**Product**
A floor-standing six-axis industrial robot arm, with a tool that carries crucible carousels.

**Who needs it and why**
Builders of thermogravimetric analysis cells buy the arm and fit it into their own cells. It moves loaded carousels between furnaces, day and night. Today operators do this by hand, and spilt samples cost whole runs.

**Performance**
- Payload 16 kg, centred 125 mm ahead of the tool face.
- Alternatively a 7.5 kg carousel, held at two sockets 186 mm apart, at least 280 mm ahead of the tool face.
- Reach 1.55 m from the base's vertical axis to the wrist centre.
- Speed of each axis turning alone: 150°/s for the first three, then 360, 360 and 450°/s.
- The base axis turns 180° each way.
- Repeatability 0.1 mm, approached from one side.

**Fits to**
- The cell's floor plate: three M16 bolts, two of them 520 mm apart, the third 450 mm ahead, midway between them.
- Tools to ISO 9409-1-50.
- 400 V servo drives and controller in the cell's own cabinet.
- Compressed air at 8 bar, wanted at the upper arm.

**Safety and service**
- Holds its load when power fails.
- Each axis can be freed by hand, on its own.
- Knows its position after a power cut.
- Electronics and battery can be changed with the robot bolted down.
- Electrical spaces to IP54.

**Limits**
- Mass at most 460 kg with the carrying tool, for the cell builders' hoists.
- 1,000 robots a year.
- Factory cost at most €15,000, without cabinet and controller.

---

**What 16 kg at 1.55 m asks of each axis**

The payload loads the wrist with 16 × 9.81 × (0.085 + 0.125) = 33 N m, since I put the tool face 85 mm ahead of the wrist centre. The carousel gives 7.5 × 9.81 × 0.401 = 30 N m, and the fork under it about 3 more.

For the large axes I allow 28 kg for forearm and wrist, 25 kg for the upper arm housing with its motors, and 60 kg for the lower arm. These are estimates, to be weighed.

- Forearm level, about the elbow: 16 × 9.81 × 0.965 + 28 × 9.81 × 0.5 = 289 N m.
- Lower arm level, weights hung at the elbow: 69 × 9.81 × 0.705 = 477 N m. The arm itself adds 60 × 9.81 × 0.3 = 177, which makes 654 N m.

**Keeping the elbow's torque off the shoulder**

| Choice | Alternative | Why it loses |
|---|---|---|
| Parallel link, elbow motor in the turning frame | Motor and gears at the elbow | The shoulder must also bear the forearm's moment: about 654 + 280 = 934 N m with the lower arm level and axis 3 at −60°, over the 850 N m that one motor and train give |
| Own spur gear trains | Bought precision reducers | Three large reducers would take too much of €15,000 |
| Wrist motors behind the elbow | Motors at the wrist | 6 kg more at the furnace end, and cables through axis 4 |
| Tipping stop pin on axis 1 | Fixed pin | A 20 mm pin at 76.5 mm radius alone costs 15° of the circle |

The lower arm is 705 mm long. The forearm is 755 mm, set 135 mm above the elbow. With axis 3 at its −60° limit, shoulder and wrist centre are 1,450 mm apart. The shoulder stands 100 mm ahead of axis 1, so the reach is 1,550 mm.

The link's short sides are 175 mm. At 65° the lever shrinks to 175 × cos 65° = 74 mm, so the 700 N m peak pulls the tie rod with 9.5 kN. The rod is cranked by 22 mm, which adds 9.5 × 22 = 209 N m of bending. Its fluted 30 × 22 mm section then sees about 90 MPa, against 250 MPa proof stress even in EN-GJS-400-15; fatigue at the crank and eyes is still to be worked out.

**One gear train, used three times**

Two spur stages, 161 to 15 and 157 to 16 teeth, give 105.3 to 1. At 150°/s the motor runs at 25 × 105.3 = 2,630 rpm. Its 8.5 N m gives 8.5 × 105.3 × 0.95 = 850 N m.

Axes 1 to 3 share the wheels, the counter shaft, the pinion and the motor type; only the hub of axis 1 and the brake of axis 3 differ. One casting also makes both domed shoulder covers. This repetition serves the cost target most.

On axis 1 the output wheel is bolted to the base, and the frame with its motor walks round it. The hub has a 50 mm bore for the cables. Two taper roller bearings stand back to back, 125 mm between load centres. I allow 4,000 N m of tilting in motion, so each takes 4,000 / 0.125 = 32 kN.

| Axis | Static load, N m | Rated / peak, N m | Brake slips at, without gear friction, N m |
|---|---|---|---|
| 1 | 550 (allowed, in motion) | 850 / 2,101 | 1,260 |
| 2 | 654 | 850 / 2,101 | 1,260 |
| 3 | 289 | 400 / 700 | 685 |
| 4 | 33 | 50 / 100 | 67 |
| 5 | 33 | 45 / 90 | 60 |
| 6 | 16 (allowed, for loads off its axis) | 22 / 45 | 44 |

The drives limit current on axes 3 to 6 to protect levers and gears. Each brake should slip below its axis's peak for the same reason. But gear friction raises the slip to 685 / 0.95 = 721 N m on axis 3 and 44 / 0.9 = 49 on axis 6, over their peaks, so these two need weaker brakes.

**Three drives through one forearm**

Three 1.4 N m motors sit behind the elbow. One turns the forearm tube at 48 to 1. The other two drive concentric shafts inside it, at 42.8 and 31.5 to 1 overall. Bevel pairs turn the motion into axes 5 and 6. No cable passes axis 4.

**Gear play without precision reducers**

Motors slide on their flanges to set the mesh. Counter shafts and wrist side gears are ground in tooth-thickness grades of 0.01 mm and picked for the measured seats. Bevel gears are shimmed. This costs measuring time at assembly.

**Materials and processes at 1,000 a year**

| Pieces | Material | Process and what it asks |
|---|---|---|
| Base, frame, bottom and domed covers | cast iron | sand cast; bosses and milled faces |
| Lower arm, parallel arm, tie rod, forearm tube, tilt housing | ductile iron | cast, bored; hollow where length costs mass |
| Upper arm, motor and wrist housings, connection box, wrist and side covers | aluminium A356 | sand cast; tighter bearing cups, because the housing grows when warm |
| Output wheels, turntable wheel, counter shafts and wheels, pinions, wrist spur gears | 16MnCr5 | hobbed, case-hardened, ground |
| Tube, bend and turn wheels, drive and elbow shafts, trunnions, tool flange, pins | 42CrMo4 | turned, mostly ground; wheels hobbed |
| Connector panel, bottom plate, bracket | S235 | laser cut, bracket bent |
| Carousel fork | stainless 304 | laser cut and sawn, TIG welded |

Sand casting suits this volume: patterns are cheap beside die-casting tools, and the closed shapes need cores. Aluminium saves mass in the housings from the elbow outward; the forearm tube and the tilt housing are ductile iron.

Motors, rolling bearings, seals, bevel gears, buffers and connectors are bought. The two motor sizes come with resolver, brake and shaft seal.

**Cables through a turning base**

Nine lines rise through an acetal tube in axis 1. Between the base's clip and the grommet lie 800 mm, so 180° twists them by 180 / 0.8 = 225° per metre. Cables and hose must be chosen for that; their life isn't shown. The wrist's two cables and the 8 mm air hose pass a bracket beside the tie rod, then the hollow lower arm, and end at a connection box behind the wrist motors. Slack bows at shoulder and elbow take up the motion.

**Assembly and service**

1. Mesh the axis 1 gears, close them in the frame from below, shim the bearings and bolt the hub to the base.
2. Lower the arm between the shoulder gearboxes. Fit both gear sets from outside, bolt the arms to them and close the covers.
3. Build upper arm and wrist on benches. Hang the upper arm, pin the tie rod and add the wrist.
4. Draw in the harness, then fit boards, stop pin and connector panel.

The brake board comes off with the connector panel. The measuring board, battery and stop pin then come out through the 372 × 122 mm opening behind it. Six buttons on the panel free one brake each.

**Check against the brief**

| Target | Verdict |
|---|---|
| 16 kg, or 7.5 kg carousel | Rated torque exceeds the static load on every axis; torque for acceleration and bearing life to be worked out, gear life and castings to be tested |
| Carousel 280 mm ahead, sockets 186 mm apart | Met: cones 316 mm ahead, 186 mm apart; how fast it can move without spilling is to be tested |
| Reach 1.55 m | Met: 1,550 mm |
| Speeds, each axis alone | To be tested: the large motors must run at 2,630 rpm, just over the 2,580 at which their 2.3 kW gives 8.5 N m |
| ±180° at the base | Met: the stop leaves 183° |
| Repeatability 0.1 mm | To be tested |
| Floor bolts | Met: M16, two 520 mm apart, the third 450 mm ahead, midway |
| Tools to ISO 9409-1-50 | Met: pilot, 50 mm circle and dowel fit, and the four M6 threads stand every 90°, 45° off the dowel. Six threads every 60° would miss a four-screw tool's holes by 15°, or 6.5 mm, and such tools would need an adapter plate. The fork plate has four holes to match |
| 400 V, air at the upper arm | Met: 400 V motors; an 8 mm hose for 8 bar ends at the connection box |
| Holds load, axes freed singly | Met: each brake exceeds its static load; the release buttons need 24 V, from the controller or an outside supply. Moving axis 2, 4 or 5 by hand also shifts later axes, through the link or the gears. Freeing axis 2 or 3 lets the arm fall, so it must be slung first; a warning sign at the buttons isn't in the model yet |
| Position after a power cut | Battery-backed turn counting; to be tested |
| Service while bolted down | Met: the 160 × 100 mm measuring board passes the 372 × 122 mm opening |
| IP54 | Sponge seals squeezed from 3 to 2 mm; to be tested |
| 460 kg | 382 kg by specification; to be weighed |
| €15,000 | Not costed; shared gear trains, shared cover casting and own spur gears serve it |
| 1,000 a year | Processes chosen for it; capacity to be tested |

**Trade-offs and open points**

- Approached from both sides, axis 1 shows its gear play: 0.02 mm in each mesh gives 0.17 mrad, or 0.26 mm at full reach.
- Joint speeds add up at some motors. With axes 5 and 6 both at full speed, motor 6 could need 31.5 × 135 = 4,250 rpm, against about 3,070 at its rated power. The same holds for axes 2 and 3 at motor 3. The controller must share the speed.
- The fork meets the wrist beyond 105° of axis 5, and the arm can reach its own base. The cell builder's controller must prevent both; the builder has yet to be asked.
- Thick places in the domed covers and the forearm tube may leave shrinkage voids, and the tilt housing and connection box small ones. The first castings must be cut open, and the feeders changed where voids show.

design.py (build123d, millimetres) builds the pieces and their assembly, and ends with product, the parts list, where each made piece names the folder of its shop programs. Its other words: bodies: what moves as one, the first standing still; joins: how the copies of a body hold; joints: a tree, each at 0 in the pose drawn; stops: copies that meet at the end of a range; loops: pins that close a linkage; couples: gears, screws, belts and cables; cables: drawn only; order: each copy with the way it comes from, and how far; show: about six seconds of the product at work; stands: false if it is held, hung or bolted down; mounted: what a wall, door or bench holds; part_of: the larger machine; yearly: how many are made in a year; spec: the ratings, loads, sizes and flows of such a product; drives: what moves each axis; tools: tool points with their payload. Part 1 of 5:

FILE: design.py
"""Six-axis industrial robot with a parallel link, 16 kg payload and 1.55 m reach, carrying a carousel fork."""

import functools
import math
from typing import NamedTuple

from build123d import *


# ---- Skeleton
SHOULDER_X, SHOULDER_Z = 100, 615
LOWER_ARM, ELBOW_RISE, FOREARM, FLANGE_REACH = 705, 135, 755, 85
CRANK = 175  # the short sides of the parallelogram
POSE = {1: 112, 2: -13, 3: 58.5, 4: -74, 5: -75, 6: 42}
RANGE = {1: (-180, 180), 2: (-100, 110), 3: (-60, 65), 4: (-200, 200), 5: (-120, 120), 6: (-400, 400)}
SPEED = {1: 150, 2: 150, 3: 150, 4: 360, 5: 360, 6: 450}

# ---- Shop sizes
STOCK, LEAD_IN, PRESS, SLIP, CENTRE_HOLE = 2.5, 0.5, 0.03, 0.04, 2.2
SHRINK_FIT, HEAVY_PRESS, SEAL_PRESS = 0.015, 0.06, 0.2  # of a chilled pinion in its motor's shaft, of a heated wheel, and of a seal's rubber jacket
FIT, LARGE_FIT = 0.01, 0.02  # interference of a bearing's ring: k5 on a shaft, N7 in a housing
WARM_FIT = 0.0006  # what a taper bearing's cup takes more in aluminium, for each mm across: it goes into the heated housing, and is still tight at 80 C
# Each gear's share of the play, with its flanks ground or lapped after hardening. A motor is set to it by sliding on its flange, a bevel gear by its shim. Counter shafts
# and the wrist's side gears are ground in grades of 0.01 of tooth thickness, and each is picked for the measured distance of its seats
BACKLASH, SLIDE = 0.01, 0.25
STRIP_T, STRIP_ROOM = 3, 2  # closed-cell sponge seals the electric rooms; the cover beside it comes down on metal, and squeezes it by a third
DOWEL_SLOT = (0.02, 1)  # what slips over two dowels has a round hole for the first and a slot for the second, this much wider (F8) and longer than the dowel
HOB_R, NECK_FILLET = 30, 1
PITCH = {3: 0.5, 4: 0.7, 5: 0.8, 6: 1, 8: 1.25, 10: 1, 12: 1.75, 16: 1.5, 30: 1.5}  # M10, M16 and M30 are the fine threads of plugs and glands
CLEARANCE = {3: 3.4, 4: 4.5, 5: 5.5, 6: 6.6, 8: 9, 10: 11, 12: 13.5, 16: 18.5}


def frame(origin, z_dir, x_dir):
    return Plane(origin, x_dir=x_dir, z_dir=z_dir).location


def polar(r, angle):
    return r * math.cos(math.radians(angle)), r * math.sin(math.radians(angle))


def ring(r, count, first=0):
    return [polar(r, first + 360 * k / count) for k in range(count)]


FLIP = Rot(180, 0, 0)
ALONG_X = frame((0, 0, 0), (1, 0, 0), (0, 1, 0))  # z forward, x to the left, y up
LEFT = frame((0, 0, 0), (0, 1, 0), (1, 0, 0))  # z to the left, x forward, y down
RIGHT = frame((0, 0, 0), (0, -1, 0), (1, 0, 0))  # z to the right, x forward, y up


class Gear(NamedTuple):
    module: float
    teeth: int
    shift: float = 0
    angle: float = 20

    @property
    def tip(self):
        return self.module * (self.teeth + 2 + 2 * self.shift)


def centres(a, b):
    return a.module * (a.teeth + b.teeth) / 2


class Round(NamedTuple):
    """A turned shape: its outer and inner steps as (diameter, from z, to z), the ends that have a centre hole, the grooves
    of its circlips, and the neck in which the hob runs out, as (diameter, z of the teeth's end, the way to the shank)."""
    outer: list
    inner: list = []
    centres: list = []
    grooves: list = []
    neck: tuple = ()


class Key(NamedTuple):
    """DIN 6885 A, with the depth of its seat in the shaft."""
    width: float
    height: float
    length: float
    sunk: float


# ---- Bought bearings, seals and keys: bore, outside, width, grams
BEARINGS = {
    "Main bearing": ("taper roller bearing 32922", 110, 150, 25, 1250),
    "Hub bearing": ("taper roller bearing 32914", 70, 100, 20, 490),
    "Counter bearing": ("taper roller bearing 30204", 20, 47, 15.25, 120),
    "Crank bearing": ("sealed ball bearing 61824-2RS", 120, 150, 16, 620),
    "Rod bearing": ("sealed double-row ball bearing 4204-2RS", 20, 47, 18, 140),
    "Rod head bearing": ("sealed spherical roller bearing 22204-2RS", 20, 47, 18, 150),
    "Elbow bearing": ("taper roller bearing 32005", 25, 47, 15, 110),
    "Tube bearing": ("taper roller bearing 32917", 85, 120, 23, 780),
    "Shaft bearing": ("sealed ball bearing 61905-2RS", 25, 42, 9, 42),
    "Wheel bearing": ("ball bearing 61808", 40, 52, 7, 34),
    "Stub bearing": ("ball bearing 61804", 20, 32, 7, 18),
    "Small bearing": ("ball bearing 6000", 10, 26, 8, 19),
    "Pinion bearing": ("ball bearing 6002", 15, 32, 9, 30),
    "Needle bearing": ("needle roller bearing NA4902", 15, 28, 13, 34),
    "Cross bearing": ("needle roller bearing NA4903", 17, 30, 13, 37),
    "Tilt bearing": ("taper roller bearing 32907", 35, 55, 14, 120),
    "Flange bearing": ("taper roller bearing 32906", 30, 47, 12, 72),
    "Ring bearing": ("ball bearing 61906", 30, 47, 9, 49),
}
SEALS = {"Main seal": (110, 130, 12), "Neck seal": (120, 140, 13), "Crown seal": (75, 90, 10), "Elbow seal": (30, 37, 4), "Rear tube seal": (25, 42, 7), "Front tube seal": (30, 42, 7),
         "Shaft seal": (12, 16, 3), "Trunnion seal": (70, 80, 7), "Wrist seal": (35, 47, 6)}
MOTOR_SEALS, MOTOR_SEAL_Z = {"Main motor seal": (28, 40, 7), "Wrist motor seal": (18, 30, 7)}, 1  # each motor comes with one in its spigot, which keeps the oil from winding and brake
SEAL_CAPS = {"Hub seal cap": (52, 10), "Tilt seal cap": (47, 7)}
# Shims are ground to suit at assembly, to 0.01: they preload taper bearings, set the mounting distances of bevel gears, and leave the roll counter shaft 0.1 of end float
SHIMS, SHIM_T = {"Hub shim": (80, 100), "Crown shim": (70, 80), "Counter shim": (37, 47), "Roll shim": (19, 26), "Pinion shim": (15, 21), "Ring shim": (17, 24), "Tilt shim": (45, 55), "Flange shim": (16, 22), "Mitre shim": (30, 42)}, 1
CIRCLIPS = {12: (11.5, 1, 1.1), 24: (22.9, 1.2, 1.5)}  # DIN 471, by shaft: the groove's diameter, the clip's thickness and the groove's width
END_WASHER = (6.6, 22, 2)
LARGE_KEY, SIDE_KEY, FLANGE_KEY, WHEEL_KEY, SMALL_KEY = Key(8, 7, 14, 4), Key(5, 5, 14, 3), Key(5, 5, 10, 3), Key(4, 4, 14, 2.5), Key(4, 4, 8, 2.5)

# ---- Gear train of axes 1 to 3; z runs along the axis from the robot's middle plane, x toward the motor
# Both stages have 1420 to 1450 MPa of contact stress at peak torque. The pinions' flanks are ground with a lead correction for their twist and tilt at rated torque, and 0.005 of crowning
OUTPUT_GEAR, COUNTER_PINION = Gear(1.75, 157, -0.45, 25), Gear(1.75, 16, 0.45, 25)
COUNTER_GEAR, MAIN_PINION = Gear(1, 161, -0.4, 25), Gear(1, 15, 0.4, 25)
COUNTER_X = centres(OUTPUT_GEAR, COUNTER_PINION)
MOTOR_X = COUNTER_X + centres(COUNTER_GEAR, MAIN_PINION)
HUB_FACE, HUB_D, HUB_BORE, HUB_PILOT = 104, 110, 52, 3
HUB_SOCKET = HUB_D + 2 * SLIP
SEAL_BOSS_Z, WALL_Z, SEAL_Z, MAIN_BEARING_Z, FLOOR_Z, SEAM_Z = 108.5, 114, 111, 124, 147, 190
COUNTER_INNER_Z, COUNTER_OUTER_Z, HUB_BEARING_Z, ROOM_Z, MOTOR_Z = 132.75, 221, 218, 222, 245
HUB_SHIM_Z, COUNTER_SHIM_Z = HUB_BEARING_Z + BEARINGS["Hub bearing"][3], COUNTER_OUTER_Z + BEARINGS["Counter bearing"][3]
OUTPUT_FACE, COUNTER_FACE = (150, 200), (202, 220)
STEP_Z = OUTPUT_FACE[0] - 1  # the output hub's inner bearing ends here, and the counter pinion's teeth begin
COUNTER_KEY_Z = sum(COUNTER_FACE) / 2
*HUB_SCREWS, HUB_DOWEL = ring(41, 9)
OUTPUT_WHEEL = Round([(HUB_D + LARGE_FIT, HUB_FACE, STEP_Z), (121, STEP_Z, OUTPUT_FACE[0]), (OUTPUT_GEAR.tip, *OUTPUT_FACE), (79, OUTPUT_FACE[1], HUB_BEARING_Z), (70 + LARGE_FIT, HUB_BEARING_Z, 237)],
                     [(HUB_BORE, HUB_FACE, 237)])
COUNTER_SHAFT = Round([(20 + FIT, 134, STEP_Z - 1), (25, STEP_Z - 1, STEP_Z), (COUNTER_PINION.tip, STEP_Z, COUNTER_FACE[0]), (25 + HEAVY_PRESS, COUNTER_FACE[0], COUNTER_OUTER_Z),
                       (20 + FIT, COUNTER_OUTER_Z, 235)], centres=[134, 235])
COUNTER_WHEEL = Round([(COUNTER_GEAR.tip, *COUNTER_FACE)], [(25, *COUNTER_FACE)])
MAIN_SHANK, WRIST_SHANK, MAIN_PINION_END = 13, 12, 260
# The shank is no thicker than the teeth's root, so the hob needs no neck, and the motor's shaft holds it right up to the teeth
MAIN_PINION_SHAFT = Round([(MAIN_PINION.tip, COUNTER_FACE[0] - 1, COUNTER_FACE[1] + 1), (MAIN_SHANK + SHRINK_FIT, COUNTER_FACE[1] + 1, MAIN_PINION_END)], centres=[MAIN_PINION_END])
AXIS_1_LIFT = 107  # the same train stands upright in the frame, this much higher
# Its taper bearings stand back to back, with 125 between their load centres: the lower one on the seal's sleeve and under a screwed ring, the upper one on the shim that sets their preload, under a nut
SLEEVE, NECK_SEAL_Z, NECK_BEARING_Z, CROWN_SEAL_Z, CROWN_BEARING_Z, CROWN_NUT_Z, HUB_TOP = (HUB_D, 120, 30), 101, 115, 209, 221, 241, 255
SLEEVE_Z, NECK_RING_Z, CROWN_SHIM_Z = NECK_BEARING_Z - SLEEVE[2], NECK_BEARING_Z + BEARINGS["Main bearing"][3], CROWN_BEARING_Z - SHIM_T
TURNTABLE_FACE, TURNTABLE_BORE, TURNTABLE_GRIP = SLEEVE_Z - HUB_PILOT, 50, 32
TURNTABLE_WHEEL = Round([(HUB_D + LARGE_FIT, TURNTABLE_FACE, OUTPUT_FACE[0]), (OUTPUT_GEAR.tip, *OUTPUT_FACE), (79, OUTPUT_FACE[1], CROWN_SEAL_Z - 5), (SEALS["Crown seal"][0], CROWN_SEAL_Z - 5, CROWN_SHIM_Z),
                         (70 + LARGE_FIT, CROWN_SHIM_Z, CROWN_NUT_Z - 1), (70, CROWN_NUT_Z - 1, HUB_TOP)], [(TURNTABLE_BORE, TURNTABLE_FACE, HUB_TOP)])
NECK_RING, NECK_RING_SCREWS = (140, 180, 5), ring(83, 12, 15)
TRAIN_1 = Pos(0, 0, AXIS_1_LIFT) * Rot(0, 0, 140)
MOTOR_LEAN = 23  # the shoulder motors sit this far behind the plumb line
TRAIN_2, TRAIN_3 = (frame((SHOULDER_X, 0, SHOULDER_Z), (0, side, 0), (-math.sin(math.radians(MOTOR_LEAN)), 0, -math.cos(math.radians(MOTOR_LEAN)))) for side in (1, -1))

# ---- Motors, made to order with a heavy front bearing and a socket for a plug-in pinion, which drops in chilled; z runs from the flange face to the rear
MAIN_FLANGE, MAIN_BODY, MAIN_LENGTH, MAIN_CAP, MAIN_SPIGOT = 116, 104, 165, 133, 80
MAIN_MOTOR_SCREWS = ring(65, 4, 45)
# Power and resolver plugs differ in size, so neither fits the other's socket. On a main motor: the socket's place and thread, the plug's diameter and length
MAIN_PLUGS = {"Main motor plug": ((71, 15), 23, 26, 62), "Main resolver plug": ((71, -17), 17, 21, 50)}
MAIN_SOCKET_Z, PLUG_GRIP = MAIN_CAP - 18, 12
MAIN_O_RING, WRIST_O_RING = (88, 3), (46, 2)  # in a groove of the flange's face, so that the motor can slide
WRIST_FLANGE, WRIST_FLANGE_T, WRIST_LENGTH, WRIST_SPIGOT = 66, 9, 190, 40
WRIST_MOTOR_SCREWS = ring(37.5, 4, 45)
WINDOW_AT, WINDOW = (-6.5, 0), (20, 44, 4.5)  # through which a wrist motor's sockets stand in the connection box
WRIST_PLUGS = {"Motor plug": ((WINDOW_AT[0], 9), 10, 18), "Resolver plug": ((WINDOW_AT[0], -13), 7, 10)}  # the socket's place, width and length
WRIST_SOCKET_HEIGHT, WRIST_PLUG_HEIGHT = 8, 16
WRIST_REAR_THREAD = (20, 0)

# ---- Base; x toward the front foot
BASE_R, BASE_WALL, SKIRT_Z, FOOT_Z, DECK_Z, BOX_Z, BOX_HALF = 245, 10, 18, 60, 158, 192, 210
FLOOR_BOLTS, WASHER_T = [(240, 0), (-210, 260), (-210, -260)], 3
DECK = [(0, 0, BASE_R), (-205, BOX_HALF - 42, 40), (-205, 42 - BOX_HALF, 40)]
PANEL_SLOPE = 17
PANEL = frame((-369, 0, 104), (-math.cos(math.radians(PANEL_SLOPE)), 0, math.sin(math.radians(PANEL_SLOPE))), (0, -1, 0))
PANEL_SIZE, PANEL_T = (412, 172), 4
PANEL_OPENING, PANEL_REBATE = (372, 122, 12), 7
PANEL_SCREWS = [(x, 76) for x in (-195, -64, 6, 104, 195)] + [(x, -76) for x in (-195, 195)] + [(-8, -76)]
SUNK_SCREWS, PANEL_SCALLOP = PANEL_SCREWS[1:4], (22, 1.5)  # these three stand in scallops
# Connectors on the panel: centre, width, length, height of the hood; the first two are housings of size 16 B and 6 B
CONNECTORS = {"Power": ((-39, -6), 43, 93, 72), "Signal": ((24, -14), 43, 60, 48), "Customer": ((-80, -16), 22, 64, 52)}
SOCKET_HEIGHT = 24
PANEL_GLAND, PANEL_AIR = (172, -44), (-145, -18)
BUTTON_CENTRE, BUTTON_STRIP = (116, 28), (134, 50)
BUTTONS = [(x, y) for y in (14, -14) for x in (-46, 0, 46)]
BRAKE_BOARD, BRAKE_BOARD_HOLES, BRAKE_STANDOFF = (130, 58), [(x, y) for x in (-23, 23) for y in (-14, 14)], 14
BOTTOM_Z, BOTTOM_T = 15, 2
# The rim that the bottom plate covers runs round the whole room, and behind the front foot
RIM_CORNER = polar(BASE_R - 19.9, 13)
BOTTOM_RIM = [(*RIM_CORNER, 20), (0, 0, BASE_R), (-205, BOX_HALF + 40, -40), (-374, BOX_HALF - 20, 20)]
BOTTOM_RIM += [(x, -y, r) for x, y, r in BOTTOM_RIM[::-1]] + [(*FLOOR_BOLTS[0], -34)]
BOTTOM_LIP, BOTTOM_GROOVE = 17, (4, 6)  # the groove's inset and width
BOTTOM_SCREWS = [(188, 0)] + [(x, side * y) for x, y in (*[polar(BASE_R - 18, a) for a in (22, 52, 82)], (-95, 212), (-215, 192), (-345, 192), (-376, 65)) for side in (1, -1)]
MEASURING_BOARD_AT, MEASURING_BOARD, MEASURING_STANDOFF = (-225, -70), (100, 160), 10
MEASURING_BOARD_HOLES = [(x, y) for x in (-45, 45) for y in (-75, 0, 75)]
BATTERY_AT, BATTERY, STRAP_WIDTH, STRAP_T, STRAP_SCREW = (-225, 110), (68, 63, 35), 20, 1, 47  # two D cells
BOARD_T = 1.6
# Where the leads plug into the two boards
BRAKE_PLUGS = {"supply": (-56, 0), "brakes": (0, 0), "release": (56, 0)}
MEASURING_PLUGS = {"bus": (-36, 40), "battery": (-10, 70), **{f"resolver {k}": (36, 70 - 20 * k) for k in range(1, 7)}}
DECK_SCREWS = [(-175, 172), (-153, 125), (-175, -70)]  # they shut spare threads
DECK_HOLES = [(20, 181), (-42, 175), (-185, 84)]
WING_Z, WING_SCALLOP = 86, 80  # a wing rises ahead of each rear bolt
ZERO_MARK_X = -252
EARTH_STUD, EARTH_Z = (-285, 178), 42
HARNESS_AT, HARNESS_D, CLIP_T, CLIP_SCREW = (-130, 45, 62), 38, 3, 34  # the clip that holds the harness in the base
CLIP_POST, CLIP_Z = (HARNESS_AT[0], HARNESS_AT[1] + CLIP_SCREW), HARNESS_AT[2] + HARNESS_D / 2 + CLIP_T
LOOP_X, LOOP_R, RISE_R = 105, 55, 60  # from the clip the harness lies in a loose loop, and rises into the cable tube
# Stop of axis 1: a lug in the frame's neck tips a pin over in a V-shaped pocket, which leaves 183 degrees each way. In an overrun the pin
# bends over the pocket's rim at 33 kN, and takes 450 J in 14 mm. Its ball foot stands in a screwed cup. The cup's hole is wide enough for a bent pin, and lies
# more than the pin's length over the bottom plate, so the pin is changed through the opening behind the panel
STOP_X, STOP_Z, STOP_D, STOP_LENGTH, STOP_LEAN, STOP_OVERRUN = -76.5, 120, 20, 80, 22.5, 3
STOP_MOUTH_Z, STOP_RIM_Z, STOP_LUG_Z, STOP_ROOM = 111, 155, 183, 48
STOP_MOUTH = Pos(STOP_X, 0, STOP_MOUTH_Z)
CUP_THREAD, CUP_HEAD, CUP_FLATS, CUP_FLOOR, CUP_TOP = 30, (38, 8), 32, -1.5, 11
STOP_CUP = Round([(CUP_HEAD[0], -CUP_HEAD[1], 0), (CUP_THREAD, 0, CUP_TOP)], grooves=[(27.7, 0, 2.5)])
STOP_PROFILE = [(0, -STOP_D / 2), (STOP_D / 2, -STOP_D / 2, STOP_D / 2), (STOP_D / 2, STOP_LENGTH - 1), (STOP_D / 2 - 1, STOP_LENGTH), (0, STOP_LENGTH)]

# ---- Frame; x toward the arm
PEAR = [(0, 0, 168), (MOTOR_X, 0, 84)]  # outline of a shoulder gearbox
PEAR_FLANGE = 27
COVER_SCREWS = [polar(153, 180 + k * 33.5) for k in range(-3, 4)] + [(x, side * y) for x, y in ((115, 120), (195, 89), (MOTOR_X + 66, 27)) for side in (1, -1)]
COVER_DOWELS = [polar(154, 180 + side * 75.5) for side in (1, -1)]
COVER_SEAT, COVER_TOP, COVER_DISC = 17, 60, 156
COVER_PLUG, COVER_BOSS, COVER_DRAIN = polar(118, 90), polar(112, 250), (MOTOR_X + 71, 0)
# One casting serves both sides. Each is tapped in the boss that lies uppermost there, and takes 2.5 litres, to over the middle of its hub bearings, under 0.8 of air
COVER_FILLS = {"Domed cover": Pos(*COVER_PLUG, COVER_TOP - 6), "Right domed cover": Pos(*COVER_BOSS, COVER_TOP)}
COVER_THREADS = ring(88, 3, 60)
MOTOR_1 = polar(MOTOR_X, 140)
TURNTABLE = [(122, -115, 42), (-120, 0, 298), (122, 115, 42), (20, 129, 54), (-47, 249, -60), (*MOTOR_1, 90), (-60, -122, 60), (20, -129, 54)]
UNDERSIDE_Z, ROOF_Z, TRAY_Z, RIM_Z, CROWN_Z, LEDGE_Z = 267, ROOM_Z + AXIS_1_LIFT, 339, 348, 350, 402
TURNTABLE_SCREW_COUNT, BOTTOM_COVER_T, NECK_D, NECK_Z, PAN_R, PAN_Z = 18, 11, 200, 188, 150, 244
SKIRT_FLANGE, SKIRT_BOSS_Z = 20, UNDERSIDE_Z + 28
CHEEK_GAP = 112
# Oil goes into axis 1 under a breather, until it comes out at the level plug, 8 under the roof; the counter wheel runs in it, and each swing washes it over into the bearing above
TURNTABLE_PLUG, BREATHER_Z, LEVEL_PLUG = (-116, -55), RIM_Z + 5, Pos(-64, -180, 325) * RIGHT
LIFTING_EYE = (-22, 757)
CABLE_TUBE = Round([(TURNTABLE_BORE - 0.5, 53, HUB_TOP - 30), (TURNTABLE_BORE + 0.08, HUB_TOP - 30, HUB_TOP)], [(45, 53, HUB_TOP)])  # an acetal liner for the harness
# The crown's rim ends just over its bearing, so that spanner and key reach the nut and its locking screw from the side; the cap is a hood over the nut
CROWN_D, HOOD_Z, GROMMET_D, GROMMET_T = 130, HUB_TOP + AXIS_1_LIFT + 1, 44, 3
CROWN_CAP_Z = HOOD_Z + 6
CROWN_CAP = Round([(99.9, CROWN_Z - 1.5, CROWN_Z), (CROWN_D, CROWN_Z, CROWN_CAP_Z)], [(96, CROWN_Z - 1.5, HOOD_Z), (GROMMET_D, HOOD_Z, CROWN_CAP_Z)])
CROWN_SCREW_R = 57
CROWN_SCREWS, CROWN_NIPPLE = ring(CROWN_SCREW_R, 4), polar(43, 315)
LANES, LANE_SIZES = [*ring(14.5, 8), (0, 0)], (7, 8, 9, 9, 9, 6, 9, 6, 6)  # where each cable lies in the tube
# A bracket on the cap takes the wrist's harness aside, and up past the circle that the tie rod's lower eye sweeps; heights count from the cap
BRACKET_X, BRACKET_TOE, BRACKET_CHAMFER, BRACKET_T, BRACKET_BEND, BRACKET_CLAMPS, BRACKET_TOP = 62, 12, 10, 4, 4, (81, 176), 186
BRACKET_SCREWS = [polar(CROWN_SCREW_R, angle) for angle in (42, 68)]
# Axes 2 and 3 land on polyurethane buffers, 2 degrees past their ranges. Each stands on a cast pad, square to the face that meets it
BUFFER, BUFFER_STUD, BUFFER_PAD, OVERRUN = (50, 25), 16, 56, 2
FRONT_BUFFER = Pos(SHOULDER_X, 0, SHOULDER_Z) * Rot(0, RANGE[2][1] + OVERRUN, 0) * Pos(132, 60, 110) * Rot(0, 0, 23) * Rot(0, -90, 0) * Pos(0, 0, -BUFFER[1])
REAR_BUFFER = Pos(SHOULDER_X, 0, SHOULDER_Z) * Rot(0, RANGE[2][0] - OVERRUN, 0) * Pos(-12, 60, 215) * Rot(0, 90, 0) * Pos(0, 0, -BUFFER[1])
# A gusset under the rear buffer's horn takes the blow down into the left leg
GUSSET_AT, GUSSET_T, GUSSET = REAR_BUFFER * Rot(0, 0, 50) * RIGHT, 16, [(-20, -30), (76, -190), (110, -190), (110, -30)]
LEVER_UNDERSIDE = -23  # of the upper arm's lever, which clears the lower arm while the buffer gives 7
ELBOW_BUFFER = Pos(0, 0, LOWER_ARM) * Rot(0, RANGE[3][0] - OVERRUN, 0) * Pos(-146, -40, LEVER_UNDERSIDE - BUFFER[1])

# ---- Lower arm; z along it, x forward. Rows: z, rear, front edge, ridge, half width
ARM_ROWS = [(20, -50, 112, 138, 97), (120, -14, 118, 146, 92), (230, -10, 114, 142, 84), (520, -10, 100, 127, 79), (548, -10, 92, 116, 69), (665, -22, 30, 42, 69)]
ARM_WALL, ARM_RIDGE, CHEEK_R, CHEEK_IN, CHEEK_OUT = 7, 28, 122, 78, 100
HEAD_R, HEAD_HALF, HEAD_SLOT, BRIDGE_D = 38, 70, 50, 46
CRANK_BEARING_Y, CRANK_SEAT_Y = 84, 60
DAMPER_Z, DAMPER_SCREW_X, DAMPER_HEIGHT, DAMPER_SEAT, DAMPER_T = 482, 84, 24, 79, 9
DAMPER_SLEEVE = Round([(11, 0, DAMPER_T - 1), (18, DAMPER_T - 1, DAMPER_T + 0.5)], [(8.4, 0, DAMPER_T + 0.5)])  # the screw clamps this, and its collar squeezes the rubber by 1
ARM_REAR, CLAMP_Z, CLAMP_SCREWS, CLAMP_SIZE = -10, (250, 410), (26, 64), 16  # two clamps hold the harness on the rear wall
CLAMP_ENDS = (CLAMP_SCREWS[0] - 6, CLAMP_SCREWS[1] + 6)
ARM_LANES = {7: 35, 8: 44.5, 9: 55}  # y of each cable, by its diameter
BOW_X, BOW_Y, BOW_Z = 88, -70, 570
SYNC_SIZE, SYNC_T = (76, 20), 5
ROD_PATH, ROD_SECTION, ROD_EYE = [(0, 0), (0, 110), (22, 205), (22, 440), (0, 535), (0, LOWER_ARM)], (30, 22), 62
ROD_FLUTE, ROD_FLUTE_END = (14, 3), 70
LEVER_Y = (9, 46)  # both levers lie on the right of the rod
# The levers of the parallel arm and of the upper arm; each is broad where it cranks aside from the rod. Rows: x, underside, top, near y, far y
CRANK_ROWS = [(-CRANK, -21, 21, 16, 45), (-149, -24, 24, 16, 49), (-105, -34, 34, 22, 75), (-60, -50, 50, 48, 75), (-25, -58, 58, 61, 75)]
LEVER_ROWS = [(-CRANK, -21, 21, 16, 45), (-149, LEVER_UNDERSIDE, 23, 16, 49), (-105, LEVER_UNDERSIDE, 33, 46, 104), (-74, LEVER_UNDERSIDE, 46, 68, 116), (-54, -34, 50, 74, 114), (-12, -42, 42, 74, 110)]
ROD_PIN = Round([(27, -15, -9), (20 + FIT, -9, 43), (16, 43, 70)], centres=[70])
ELBOW_SHAFT, ELBOW_NUT = Round([(25, -103, -90), (25 + FIT, -90, 90), (25, 90, 103)], centres=[-103, 103]), 10.5  # it slips through the head
ELBOW_BEARING_Y, EAR_IN, EAR_OUT, EAR_BOSS, EAR_FIELD = 76, 72, 105, 112, 2
ELBOW_BORE = 25 + PRESS
ELBOW_SLEEVE = Round([(30, HEAD_HALF, ELBOW_BEARING_Y)], [(25.1, HEAD_HALF, ELBOW_BEARING_Y)])  # ground to the length that preloads the bearings when the nuts are tight
ELBOW_CAP = Round([(52.1, EAR_BOSS - 6, EAR_BOSS), (74, EAR_BOSS, EAR_BOSS + 4)], [(44, EAR_BOSS - 6, EAR_BOSS)])

# ---- Upper arm; z along the forearm from the elbow, x to the left, y up
AXIAL = Pos(0, 0, ELBOW_RISE) * ALONG_X
MOTOR_FACE, COVER_FLOOR, PLATE_Z, GEARBOX_SEAM, NOSE_Z = 17, 32, 67, 77, 260
PINION_4, COUNTER_GEAR_4 = Gear(1, 11, 0.45), Gear(1, 69, -0.45)
COUNTER_PINION_4, TUBE_GEAR = Gear(1.5, 12, 0.4), Gear(1.5, 92, -0.4)
PINION_5, GEAR_5, PINION_6, GEAR_6 = PINION_4, Gear(1, 89, -0.45), Gear(1, 17), Gear(1, 83)
CLUSTER_R = centres(PINION_5, GEAR_5)
WRIST_MOTORS = {4: (90, 165), 5: (-30, -30), 6: (210, 210)}  # where each stands round the forearm's axis, and how it is turned: its flange threads keep clear of the bearing seats
COUNTER_4_R = centres(COUNTER_PINION_4, TUBE_GEAR)
COUNTER_4_ANGLE = 90 + math.degrees(math.acos((CLUSTER_R ** 2 + COUNTER_4_R ** 2 - centres(PINION_4, COUNTER_GEAR_4) ** 2) / (2 * CLUSTER_R * COUNTER_4_R)))
COUNTER_4 = polar(COUNTER_4_R, COUNTER_4_ANGLE)
GEARBOX = [(0, 0, 95), (*COUNTER_4, 46)]
GEARBOX_SCREWS = [polar(86, a) for a in (5, 45, 180, 245, 295)] + [polar(91, a) for a in (80, 153)]
GEARBOX_DOWELS = [polar(85, a) for a in (25, 215)]
GEARBOX_SEAT = 29
GEARBOX_PLUGS = [polar(62, a) for a in (30, 270)]
SIDE_COVER_AT, SIDE_COVER, SIDE_PAD, SIDE_COVER_T = (133, ELBOW_RISE), (68, 90), 96, 7
SIDE_COVER_SCREWS = [(x, y) for x in (-25, 25) for y in (-35, 35)]
LOAD_BOSSES = [(183, ELBOW_RISE + 35), (183, ELBOW_RISE - 35), (242, ELBOW_RISE)]
TUBE_REAR, TUBE_BEARING_Z, TUBE_SEAL_Z, WRIST_FACE = 100, 222, 247, 577
TUBE_JOURNALS = [(70 + LARGE_FIT, TUBE_REAR, 126), (76, 126, TUBE_BEARING_Z - 4), (85 + LARGE_FIT, TUBE_BEARING_Z - 4, 245), (94, 245, 246.5), (110, 246.5, NOSE_Z + 2)]
TUBE_WHEEL_SCREWS = ring(27.5, 6)
SHAFT_BEARING_Z, SHAFT_SEAT, REAR_SEAT, TUBE_CORE = WRIST_FACE - 18, 42 - FIT, 8, 35  # a lip seal at each end keeps the oil out of the forearm
REAR_PLANE, MIDDLE_PLANE, WHEEL_5_END, WHEEL_6_END, END_FLOAT = (34, 44), (55, 65), 78, (25, 45), 1.5
WHEEL_5_KEY_Z, WHEEL_6_KEY_Z = 66.5, 36
TUBE_WHEEL = Round([(TUBE_GEAR.tip, 82, 98), (79, 98, TUBE_REAR + 3)], [(44, 82, TUBE_REAR), (70 + 2 * SLIP, TUBE_REAR, TUBE_REAR + 3)])
COUNTER_SHAFT_4 = Round([(10 + FIT, 25, COVER_FLOOR), (12 + PRESS, COVER_FLOOR, REAR_PLANE[1]), (15, REAR_PLANE[1], 80), (COUNTER_PINION_4.tip, 80, 100), (14, 100, 102), (10 + FIT, 102, 109)], centres=[25, 109])
COUNTER_WHEEL_4 = Round([(COUNTER_GEAR_4.tip, *REAR_PLANE)], [(12, *REAR_PLANE)])
SHANK, TUBE_SHANK = 12 + FIT, 24 + FIT
WHEEL_5 = Round([(GEAR_5.tip, *MIDDLE_PLANE), (43.5, MIDDLE_PLANE[1], 70 - END_FLOAT), (40 + FIT, 70 - END_FLOAT, WHEEL_5_END)], [(TUBE_SHANK - PRESS, MIDDLE_PLANE[0], WHEEL_5_END)])
WHEEL_6 = Round([(20 + FIT, WHEEL_6_END[0], COVER_FLOOR), (23, COVER_FLOOR, REAR_PLANE[0]), (GEAR_6.tip, *REAR_PLANE), (23, REAR_PLANE[1], WHEEL_6_END[1])], [(SHANK - PRESS, *WHEEL_6_END)])
PINION_SHAFT_4 = Round([(WRIST_SHANK + SHRINK_FIT, 5, 33), (PINION_4.tip, 33, 45)], centres=[5], neck=(9.3, 33, -1))
PINION_SHAFT_5 = Round([(WRIST_SHANK + SHRINK_FIT, 5, 54), (PINION_5.tip, 54, 66)], centres=[5], neck=(9.3, 54, -1))
PINION_SHAFT_6 = Round([(WRIST_SHANK + SHRINK_FIT, 5, 33), (PINION_6.tip, 33, 45)], centres=[5])
BOX = [(58, -154, 16), (88, -154, 16), (124, -98, -20), (25, -25, 95), (-8, 6, 88), (-55, -42, 40), (22, -102, -20)]
BOX_WELL = [(43, -30, 47.5), (5, 50, 48), (-110, 60, 50), (-110, -37.5, 40)]  # in which the motors' ends stand
BOX_FRONT, BOX_FLOOR, BOX_REAR, BOX_WALL, LID_T = -151, MOTOR_FACE - WRIST_LENGTH, -215, 4, 3
BOX_GLANDS, BOX_SOCKET = [(84, -124), (60, -108), (64, -148)], (-62, 44)  # the glands take power cable, resolver cable and hose
TIE_AT, TIE_LANES = (62, -122, -72), {9: (4, 5), 7: (-5, 0), 8: (3, -5)}  # where each lead lies in the cable tie, by its diameter
LID_LIP, LID_GROOVE, LID_SCREW_COUNT, LID_SCREW_INSET, GASKET_WIDTH = 8.5, (2.5, 3), 8, 9.5, 5.5  # the groove's inset and width

# ---- Wrist; its origin is where the last three axes meet, x forward, y along axis 5
CENTRE_GEAR_5, SIDE_GEAR_5, CENTRE_GEAR_6, SIDE_GEAR_6 = Gear(1, 51), Gear(1, 49), Gear(1, 46), Gear(1, 54)
RING_GEAR, RING_PINION, RING_FACE, MITRE_GEAR, MITRE_FACE = Gear(1.5, 66, -0.4), Gear(1.5, 12, 0.4), 15, Gear(2, 21), 10
SIDE_SHAFT_Y = centres(CENTRE_GEAR_5, SIDE_GEAR_5)
PLANE_5, PLANE_6, WRIST_FLOOR, NEEDLE_SEAT = (586, 596), (599, 609), 617, (689, 702)  # along the forearm
PINION_SHIM_Z, SIDE_SHANK, RING_SHANK = WRIST_FLOOR + BEARINGS["Pinion bearing"][3], 15 + FIT, 17 + FIT
SHAFT_SEAL_Z = 592  # between the two shafts
OUTER_SHAFT = Round([(TUBE_SHANK, 51.5, WHEEL_5_END), (25 + FIT, WHEEL_5_END, 110), (28, 110, SHAFT_BEARING_Z), (25 + FIT, SHAFT_BEARING_Z, PLANE_5[1])], [(16, 51.5, PLANE_5[1])],
                    grooves=[(CIRCLIPS[24][0], MIDDLE_PLANE[0] - CIRCLIPS[24][2], MIDDLE_PLANE[0])])
INNER_SHAFT = Round([(SHANK, 22, WHEEL_6_END[1]), (14, WHEEL_6_END[1], SHAFT_SEAL_Z - 1), (SHANK, SHAFT_SEAL_Z - 1, WRIST_FLOOR), (10 + FIT, WRIST_FLOOR, 624)],
                    grooves=[(CIRCLIPS[12][0], WHEEL_6_END[0] - CIRCLIPS[12][2], WHEEL_6_END[0])])
CENTRE_WHEEL_5 = Round([(30, SHAFT_BEARING_Z + 9, PLANE_5[0]), (CENTRE_GEAR_5.tip, *PLANE_5)], [(25 + FIT - PRESS, SHAFT_BEARING_Z + 9, PLANE_5[1])])
CENTRE_WHEEL_6 = Round([(CENTRE_GEAR_6.tip, *PLANE_6)], [(SHANK - PRESS, *PLANE_6)])
SIDE_WHEEL_5 = Round([(SIDE_GEAR_5.tip, *PLANE_5), (26, PLANE_5[1], 614), (23, 614, WRIST_FLOOR)], [(15, PLANE_5[0], WRIST_FLOOR)])
SIDE_WHEEL_6 = Round([(26, PLANE_5[0], PLANE_6[0]), (SIDE_GEAR_6.tip, *PLANE_6), (26, PLANE_6[1], 614), (23, 614, WRIST_FLOOR)], [(15, PLANE_5[0], WRIST_FLOOR)])
SPACER_COLLAR = (26, NEEDLE_SEAT[0] - 3.5, NEEDLE_SEAT[0] - 0.5)  # it runs clear of the needle bearing's outer ring, and keeps that from creeping out of its seat
SHAFT_SPACER = Round([(20, PINION_SHIM_Z + SHIM_T, SPACER_COLLAR[1]), SPACER_COLLAR, (20, SPACER_COLLAR[2], NEEDLE_SEAT[0])], [(16, PINION_SHIM_Z + SHIM_T, NEEDLE_SEAT[0])])
SIDE_KEY_Z, RETAINER_T, RETAINER_SCREWS = 606, 2, [(23.5, 0), (-23.5, 0)]
ROOT = (84, 50, 22)  # half width, half height and corner of the wrist's root
WRIST_SCREWS, WRIST_DOWELS = [(x, y) for x in (-62, 62) for y in (-38, 38)], [(0, 40), (20, -40)]
SLOT_HALF, CHEEK_FACE, RING_ROOM_D, RING_FLOOR = 33.5, 75, 102, 47
WRIST_COVER = [(0, 0, 66), (-69, 38, 13), (-69, -38, 13)]
WRIST_COVER_SCREWS = [polar(57, side * a) for a in (22, 66, 112) for side in (1, -1)] + [(-71, y) for y in (-39, 0, 39)]  # the middle rear one opens into the oil room, and its thread locker seals it
WRIST_COVER_SEAT, WRIST_COVER_TOP = 5, 18
WRIST_PLUG, WRIST_SYNC = (-122, 24), [(-104, 8), (-104, -14)]
TILT_HALF, TILT_R, TILT_NOSE, TILT_REAR, FLANGE_BEARING_X = 31, 40, 75, -38, (26, 52)
# Each trunnion is bolted to the tilt housing by a flange, on which its seal runs; each taper bearing sits in a carrier, over a shim. Along axis 5
TRUNNION_PILOT, TRUNNION_FLANGE, TILT_BEARING_Y, CROSS_BEARING_Y = 46, 40.5, (42, 56), (26, 39)
TRUNNION_SCREWS, TRUNNION_DOWELS, TRUNNION_SEAT = [polar(28.5, side * a) for a in (45, 90, 135) for side in (1, -1)], ring(28.5, 2, 67.5), TRUNNION_FLANGE - 5
RING_HUB, RING_BEARING_Y, RING_KEY_Y = (61.5, 79), 77, 70
RING_SHIM_Y, SHANK_END = RING_HUB[0] - SHIM_T, RING_HUB[1] - 0.5
TRUNNION = [(TRUNNION_PILOT - SLIP / 2, CROSS_BEARING_Y[0], TILT_HALF), (70, TILT_HALF, TRUNNION_FLANGE), (42, TRUNNION_FLANGE, TILT_BEARING_Y[0]), (35 + FIT, *TILT_BEARING_Y)]
DRIVE_TRUNNION = Round([*TRUNNION, (24, TILT_BEARING_Y[1], RING_SHIM_Y), (RING_SHANK, RING_SHIM_Y, SHANK_END)])
HOLLOW_TRUNNION = Round(TRUNNION, [(30 - FIT, *CROSS_BEARING_Y), (24, CROSS_BEARING_Y[1], TILT_BEARING_Y[1])])
CROSS_SPACER = Round([(22, CROSS_BEARING_Y[1], RING_SHIM_Y)], [(18, CROSS_BEARING_Y[1], RING_SHIM_Y)])
CARRIER_PILOT, CARRIER_FACE, CARRIER_SCREWS = 80, RING_FLOOR + 4, ring(45, 5)
CARRIER = Round([(CARRIER_PILOT - SLIP / 2, 41.5, RING_FLOOR), (100, RING_FLOOR, CARRIER_FACE), (65, CARRIER_FACE, 60)], [(55 - FIT, 41.5, TILT_BEARING_Y[1] + SHIM_T), (46, TILT_BEARING_Y[1] + SHIM_T, 60)])
FLANGE_GEAR_X = (13.5, FLANGE_BEARING_X[0])  # the shim behind the gear's hub preloads the flange's bearings, the one round it sets the mesh
TOOL_FLANGE = Round([(16 + PRESS, 14, FLANGE_GEAR_X[1] + SHIM_T), (30 + FIT, FLANGE_GEAR_X[1] + SHIM_T, 64), (35, 64, TILT_NOSE + 1), (63, TILT_NOSE + 1, FLANGE_REACH)], [(31.5, FLANGE_REACH - 6, FLANGE_REACH)])
TOOL_SCREWS, TOOL_DOWEL, FLANGE_KEY_X = ring(25, 4, 45), polar(25, 90), 20.5

# ---- Fork; z runs from the flange face to the tips, y up
FORK_PLATE_T, FORK_HALF, FORK_TOP, FORK_BOTTOM = 8, 106, 52, -43
FORK_WINDOWS, FORK_WINDOW_D, FORK_CENTRE_D = [(-54, 4), (54, 4)], 26, 16
PRONG, PRONG_WALL, PRONG_LENGTH, PRONG_MITRE = 22, 1.5, 382, 57
PRONG_HOLES, CROSS_HOLES, FORK_HOLE_D = [12 + 23 * k for k in range(8)], [26 * k - 65 for k in range(6)], 9
CROSS_BAR_Z, CONE_Z, CONE_SPIGOT, GUIDES_Z, GUIDE = 177, 308, 6, (238, 350), (6, 28)
CONE_PROFILE = [(0, -5), (CONE_SPIGOT / 2 - 0.05, -5), (CONE_SPIGOT / 2 - 0.05, 0), (6.5, 0), (6.5, 13), (2.5, 24), (0, 24)]


# ================================================================ Sketches and features

def belt(circles, inset=0):
    """The face that a belt spans, laid anticlockwise round circles (x, y, r); a negative r bends it inward."""
    circles = [(Vector(x, y), r - inset) for x, y, r in circles]
    normals = []
    for (a, ra), (b, rb) in zip(circles, circles[1:] + circles[:1]):
        normals.append(math.degrees(math.atan2((b - a).Y, (b - a).X) + math.asin((ra - rb) / (b - a).length)) - 90)
    arcs = []
    for k, (centre, r) in enumerate(circles):
        sweep = (normals[k] - normals[k - 1]) % 360 - 360 * (r < 0)
        arcs.append([centre + Vector(polar(r, normals[k - 1] + sweep * t)) for t in (0, 0.5, 1)])
    return joined(arcs)


def rounded(*corners):
    """A polygon of corners (x, y) or (x, y, radius)."""
    points, arcs = [Vector(c[:2]) for c in corners], []
    for k, corner in enumerate(corners):
        here, radius = points[k], corner[2] if len(corner) > 2 else 0
        back, on = (points[k - 1] - here).normalized(), (points[(k + 1) % len(points)] - here).normalized()
        half = math.acos(back.dot(on)) / 2
        leg, rise = radius / math.tan(half), radius / math.sin(half) - radius
        arcs.append([here + back * leg, here + (back + on).normalized() * rise, here + on * leg] if radius else [here])
    return joined(arcs)


def joined(arcs):
    edges = []
    for arc, following in zip(arcs, arcs[1:] + arcs[:1]):
        if len(arc) == 3:
            edges.append(Edge.make_three_point_arc(*arc))
        if (following[0] - arc[-1]).length > 1e-6:
            edges.append(Edge.make_line(arc[-1], following[0]))
    return Face(Wire(edges))


def oblong(x0, x1, y0, y1, r=0):
    return rounded((x0, y0, r), (x1, y0, r), (x1, y1, r), (x0, y1, r))


def centred(width, height, r=0, at=(0, 0)):
    return oblong(at[0] - width / 2, at[0] + width / 2, at[1] - height / 2, at[1] + height / 2, r)


def disc(d, at=(0, 0)):
    return Face(Wire.make_circle(d / 2, Plane(origin=(*at, 0))))


def slab(sketch, z0, z1, at=Location(), top=0, bottom=0, taper=0, mode=Mode.ADD):
    """Extrudes a sketch from z0 to z1 of the frame `at`, and rounds its top and bottom edges."""
    with BuildPart() as block:
        extrude(Pos(0, 0, z0) * sketch, amount=z1 - z0, dir=(0, 0, 1), taper=taper)
        for radius, end in ((top, -1), (bottom, 0)):
            if radius:
                fillet(block.edges().group_by(Axis.Z)[end], radius)
    add(at * block.part, mode=mode)


def blend(radius, count=None):
    """Rounds the inside corners where the last feature met the body: all of them, or the longest few."""
    fillet([edge for edge in edges(Select.NEW).sort_by(SortBy.LENGTH, reverse=True) if edge.is_interior][:count], radius)


def posts(d, points, z0, z1, at=Location(), mode=Mode.ADD):
    add([at * Solid.make_cylinder(d / 2, z1 - z0, Plane(origin=(*p, z0))) for p in points], mode=mode)


def spun(*corners, at=Location()):
    """The solid that corners (r, z) or (r, z, radius) sweep about z."""
    return at * Solid.revolve(Rot(90, 0, 0) * rounded(*corners), 360, Axis.Z)


def lofted(*sections, at=Location(), ruled=True):
    """The solid through sections (z, sketch)."""
    return at * Solid.make_loft([(Pos(0, 0, z) * sketch).outer_wire() for z, sketch in sections], ruled)

def contour(steps, inner=False):
    """The (r, z) line along turned steps, with a lead-in on each outside corner."""
    way, line = (-1 if inner else 1), []
    for k, (d, z0, z1) in enumerate(steps):
        ends = []
        for neighbour, z, inward in ((k - 1, z0, 1), (k + 1, z1, -1)):
            drop = way * (d - steps[neighbour][0]) / 2 if 0 <= neighbour < len(steps) else 2
            c = min(LEAD_IN, (z1 - z0) / 4) if drop > 2 * LEAD_IN - 0.1 else 0
            ends.append(([(d / 2 - way * c, z), (d / 2, z + inward * c)] if c else [(d / 2, z)])[::inward])
        line += ends[0] + ends[1]
    return line


def neck_arcs(shape):
    """Three points (r, z) on each of a neck's arcs: the fillet under the teeth, and the hob's way out to the shank."""
    d, z, way = shape.neck
    arc = lambda r, angles: [Vector(d / 2 + r - u, z + way * (NECK_FILLET + v)) for u, v in (polar(r, a) for a in angles)]
    return arc(NECK_FILLET, (-90, -45, 0)), arc(HOB_R, (0, 13, 26))


def turned(shape):
    """Revolves a Round; a bore that ends inside it has a flat floor."""
    z0, z1 = shape.outer[0][1], shape.outer[-1][2]
    end = lambda z, inward: [(0, z + inward * CENTRE_HOLE), (CENTRE_HOLE * math.tan(math.radians(30)), z)] if z in shape.centres else [(0, z)]
    add(spun(*end(z0, 1), *contour(shape.outer), *end(z1, -1)[::-1]))
    if shape.inner:
        bore, (d0, a, _), (d1, _, b) = contour(shape.inner, inner=True), shape.inner[0], shape.inner[-1]
        bore = bore if a == z0 else [(d0 / 2, a), *bore[2:]]
        bore = bore if b == z1 else [*bore[:-2], (d1 / 2, b)]
        add(spun((0, a), *bore, (0, b)), mode=Mode.SUBTRACT)
    for d, a, b in shape.grooves:
        add(spun((d / 2, a), (d, a), (d, b), (d / 2, b)), mode=Mode.SUBTRACT)
    if shape.neck:
        corner, arc = neck_arcs(shape)
        rim = [[Vector(shape.neck[0], arc[-1].Y)], [Vector(shape.neck[0], corner[0].Y)]]
        add(Solid.revolve(Rot(90, 0, 0) * joined([corner, arc, *rim]), 360, Axis.Z), mode=Mode.SUBTRACT)


def tooth_gap(module, teeth, shift, pressure_angle, backlash):
    """The space between two involute teeth, on the x axis."""
    angle, r = math.radians(pressure_angle), module * teeth / 2
    base, root, tip = r * math.cos(angle), r - module * (1.25 - shift), r + module * (1 + shift)

    def flank(q, side):
        roll = math.acos(min(base / q, 1))
        half = (module * (math.pi / 2 - 2 * shift * math.tan(angle)) + backlash) / (2 * r) + math.tan(roll) - roll - math.tan(angle) + angle
        return Vector(q * math.cos(half), side * q * math.sin(half))

    start, end = max(base, root), tip + 0.1 * module
    low, high = ([flank(q, side) for q in (start, start + 0.4 * (end - start), end)] for side in (-1, 1))
    floor = [[flank(root, 1)], [flank(root, -1)]] if root < base - 0.02 else []
    return joined([low, [Vector(end + 0.2 * module, 0)], high[::-1], *floor])


def toothed(shape, gear):
    """The step of a Round that carries the teeth."""
    return next(s[1:] for s in shape.outer if s[0] == gear.tip)


def spur_teeth(shape, gear):
    z0, z1 = toothed(shape, gear)
    gap = Solid.extrude(Pos(0, 0, z0 - 0.5) * tooth_gap(*gear, BACKLASH), (0, 0, z1 - z0 + 1))
    add([Rot(0, 0, 360 * (k + 0.5) / gear.teeth) * gap for k in range(gear.teeth)], mode=Mode.SUBTRACT)


def bevel_gear(gear, mate, face, back):
    """A straight bevel gear with its apex at the origin; `back` is its outline from the heel round to the toe."""
    cone = math.atan2(gear.teeth, mate.teeth)
    reach, virtual = gear.module * gear.teeth / 2 / math.sin(cone), gear.teeth / math.cos(cone)
    toe, tip, root = 1 - face / reach, gear.module * (1 + gear.shift), -gear.module * (1.6 - gear.shift)
    point = lambda s, h: (s * (reach * math.sin(cone) + h * math.cos(cone)), s * (reach * math.cos(cone) - h * math.sin(cone)))
    add(spun(point(toe, root), point(toe, tip), point(1, tip), point(1, root), *back))
    sections = [(s * reach, Pos(-s * gear.module * virtual / 2, 0) * tooth_gap(s * gear.module, virtual, gear.shift, gear.angle, s * BACKLASH)) for s in (toe - 0.03, 1.03)]
    gap = lofted(*sections, at=Rot(0, math.degrees(cone), 0))
    add([Rot(0, 0, 360 * (k + 0.5) / gear.teeth) * gap for k in range(gear.teeth)], mode=Mode.SUBTRACT)


def key_place(d, z):
    """A key lies on the -x side of its shaft."""
    return frame((-d / 2, 0, z), (-1, 0, 0), (0, 0, 1))


def key_outline(key):
    return belt([((key.length - key.width) / 2 * side, 0, key.width / 2) for side in (1, -1)])


def keyway(d, key, z0, z1):
    slab(oblong(-keyway_depth(d, key), 0, -key.width / 2, key.width / 2), z0 - 1, z1 + 1, mode=Mode.SUBTRACT)


def keyway_depth(d, key):
    return d / 2 + key.height - key.sunk + 0.3


class Cut(NamedTuple):
    """A machined feature. z of `at` points out of the metal; `over` is how high metal stands above it, `cored` the hole that is there before."""
    kind: str
    at: Location
    d: float = 0
    depth: float = 0
    over: float = 0
    cored: float = 0
    sketch: Face = None


def down(z):
    """The frame of a face at height z that looks toward -z."""
    return Pos(0, 0, z) * FLIP


def up(z):
    return Pos(0, 0, z)


def spots(points, face, at=Location()):
    return [at * Pos(*p) * face for p in points]


def mirrored(sketch):
    """The sketch as it is seen from below."""
    return FLIP * sketch


def faced(at, sketch, width, below=False):
    """A flat face within the sketch, whose metal lies in a flange of that width; below: it looks toward -z of `at`."""
    return [Cut("face", at * FLIP if below else at, width, over=STOCK + 0.5, sketch=mirrored(sketch) if below else sketch)]


def pockets(places, d, depth=0, over=STOCK + 0.5, cored=0):
    return [Cut("pocket", at, d, depth, over, cored) for at in places]


def seat(at, d, depth, cored=0):
    """A bore to a fit, with a lead-in."""
    return [Cut("seat", at, d, depth, cored=cored)]


def cup_fit(d):
    """The interference of a taper bearing's cup in aluminium."""
    return round(FIT + WARM_FIT * d, 2)


def bearing_seat(at, d, depth, cored=0, relief=0, tight=FIT):
    """A spot face and a tight bore; the relief in a blind floor leaves the inner ring free."""
    floor = pockets([at * up(-depth)], relief, 1, over=0) if relief else []
    return pockets([at], d + 8, cored=cored) + seat(at, d - tight, depth, cored) + floor


def spigot(at, d, depth, around):
    """An outside diameter, cleared out to the diameter `around`."""
    return [Cut("spigot", at, d, depth, cored=around)]


def drilled(places, d, depth, over=0):
    return [Cut("drill", at, d, depth, over) for at in places]


def reamed(places, d, depth):
    return [Cut("ream", at, d, depth) for at in places]


def dowel_slot(dowels, face, d, depth):
    """It lies at the second dowel and points to the first: it keeps the piece from turning, and takes up the scatter of their distance."""
    (x0, y0), (x1, y1) = dowels
    at, (width, length) = Pos(x1, y1) * Rot(0, 0, math.degrees(math.atan2(y1 - y0, x1 - x0))) * face, (d + more for more in DOWEL_SLOT)
    return [Cut("slot", at, width, depth, sketch=belt([((length - width) / 2 * side, 0, width / 2) for side in (1, -1)]))]


def tapped(places, d, depth, over=0):
    return [Cut("tap", at, d, depth, over) for at in places]


def plug_holes(places):
    """Spot faces and threads for oil plugs M10 x 1."""
    return pockets(places, 18) + tapped(places, 10, 13)


def seal_groove(at, rim, inset, width, below=False, over=0):
    """The bed of a sponge seal, along the outline that rim(inset) gives; below: it opens toward -z of `at`."""
    band = (rim(inset) - rim(inset + width)).face()
    return [Cut("groove", at * FLIP if below else at, width, STRIP_ROOM, over, sketch=mirrored(band) if below else band)]


def key_seat(d, key, z):
    return [Cut("slot", key_place(d, z), key.width, key.sunk, sketch=key_outline(key))]


def pilot(cut):
    """Diameter and depth of the drilled hole under a thread or a reamed hole."""
    if cut.kind == "tap":
        return round((cut.d - PITCH[cut.d]) * 20 + 0.01) / 20, cut.depth + 2 * PITCH[cut.d]
    return (round(cut.d) - (0.2 if cut.d <= 13 else 0.25), cut.depth + 0.5) if cut.kind == "ream" else (cut.d, cut.depth)


def removed(cut):
    r, top = cut.d / 2, cut.over + 0.01
    if cut.sketch:
        return cut.at * Solid.extrude(Pos(0, 0, -cut.depth) * cut.sketch, (0, 0, cut.depth + top + 0.1))
    if cut.kind == "pocket":
        return spun((0, top), (r, top), (r, -cut.depth), (0, -cut.depth), at=cut.at)
    if cut.kind == "seat":
        return spun((0, top), (r + LEAD_IN + top, top), (r, -LEAD_IN), (r, -cut.depth), (0, -cut.depth), at=cut.at)
    if cut.kind == "spigot":
        return spun((r - LEAD_IN - top, top), (r, -LEAD_IN), (r, -cut.depth), (cut.cored / 2, -cut.depth), (cut.cored / 2, top), at=cut.at)
    d, depth = pilot(cut)
    step = [(r, -cut.depth), (d / 2, -cut.depth)] if d < cut.d else []
    return spun((0, top), (r, top), *step, (d / 2, -depth), (0, -depth - 0.3 * d), at=cut.at)


def machine(cuts):
    """Takes faces, bores and holes out of the part that is being built."""
    for kinds in (("face",), ("pocket", "slot", "groove"), ("seat", "spigot"), ("drill", "ream", "tap")):
        if tools := [removed(cut) for cut in cuts if cut.kind in kinds]:
            add(tools, mode=Mode.SUBTRACT)


def finished(blank, cuts):
    with BuildPart() as part:
        add(blank)
        machine(cuts)
    return part.part


def round_part(shape, cuts=(), gear=None, key=None):
    """A turned piece with its teeth, the keyway in its bore and its holes."""
    with BuildPart() as part:
        turned(shape)
        if gear:
            spur_teeth(shape, gear)
        if key:
            keyway(shape.inner[0][0], key, *shape.inner[0][1:])
        machine(cuts)
    return part.part


def sheet_part(sketch, thickness, holes):
    """A flat piece; holes are sketches."""
    with BuildPart() as part:
        extrude(sketch, amount=thickness, dir=(0, 0, 1))
        extrude(holes, amount=thickness, dir=(0, 0, 1), mode=Mode.SUBTRACT)
    return part.part


def sponge(rim, inset, width):
    """A seal at its free thickness."""
    return sheet_part(rim(inset), STRIP_T, [rim(inset + width)])


# ================================================================ Base

def bottom_rim(inset):
    return belt(BOTTOM_RIM, inset)


def panel_rim(inset):
    """Counted from the wall of the rebate round the panel's opening."""
    (width, height, r), out = PANEL_OPENING, PANEL_REBATE - inset
    return centred(width + 2 * out, height + 2 * out, r + out)


def box_side(inset):
    """The side view of the connector box, whose rear slopes with the panel."""
    rear = lambda z: PANEL.position.X + (z - PANEL.position.Z) * math.tan(math.radians(PANEL_SLOPE)) - STOCK + 2.1 * inset
    top, bottom = BOX_Z - inset, SKIRT_Z - inset / 2
    return rounded((-190, bottom), (-190, DECK_Z - inset - 2), (-214, DECK_Z - inset - 2), (-279, top, 20), (rear(top), top, 3), (rear(bottom), bottom))


def stop_flank(z):
    """How far the leaning pin's axis, and its flank from its axis, stand aside at height z."""
    return (z - STOP_Z) * math.tan(math.radians(STOP_LEAN)), STOP_D / 2 / math.cos(math.radians(STOP_LEAN))


def symmetric(*corners):
    """A polygon from its right half."""
    return rounded(*corners, *[(-x, *rest) for x, *rest in corners[::-1]])


def stop_pocket():
    """The room in which the stop pin tips, and in which it bends above the rim; seen along x."""
    return symmetric(*[(sum(stop_flank(z)) + 0.05, z) for z in (STOP_Z - 1.5, STOP_RIM_Z)], (STOP_ROOM, STOP_RIM_Z + 6, 5), (STOP_ROOM, NECK_Z + 6))


def stop_lug():
    """Its flanks lie along the leaning pin; seen along x."""
    overrun = -STOP_X * math.radians(STOP_OVERRUN)
    return symmetric(*[(stop_flank(z)[0] - stop_flank(z)[1] - overrun, z) for z in (STOP_LUG_Z, 206)])
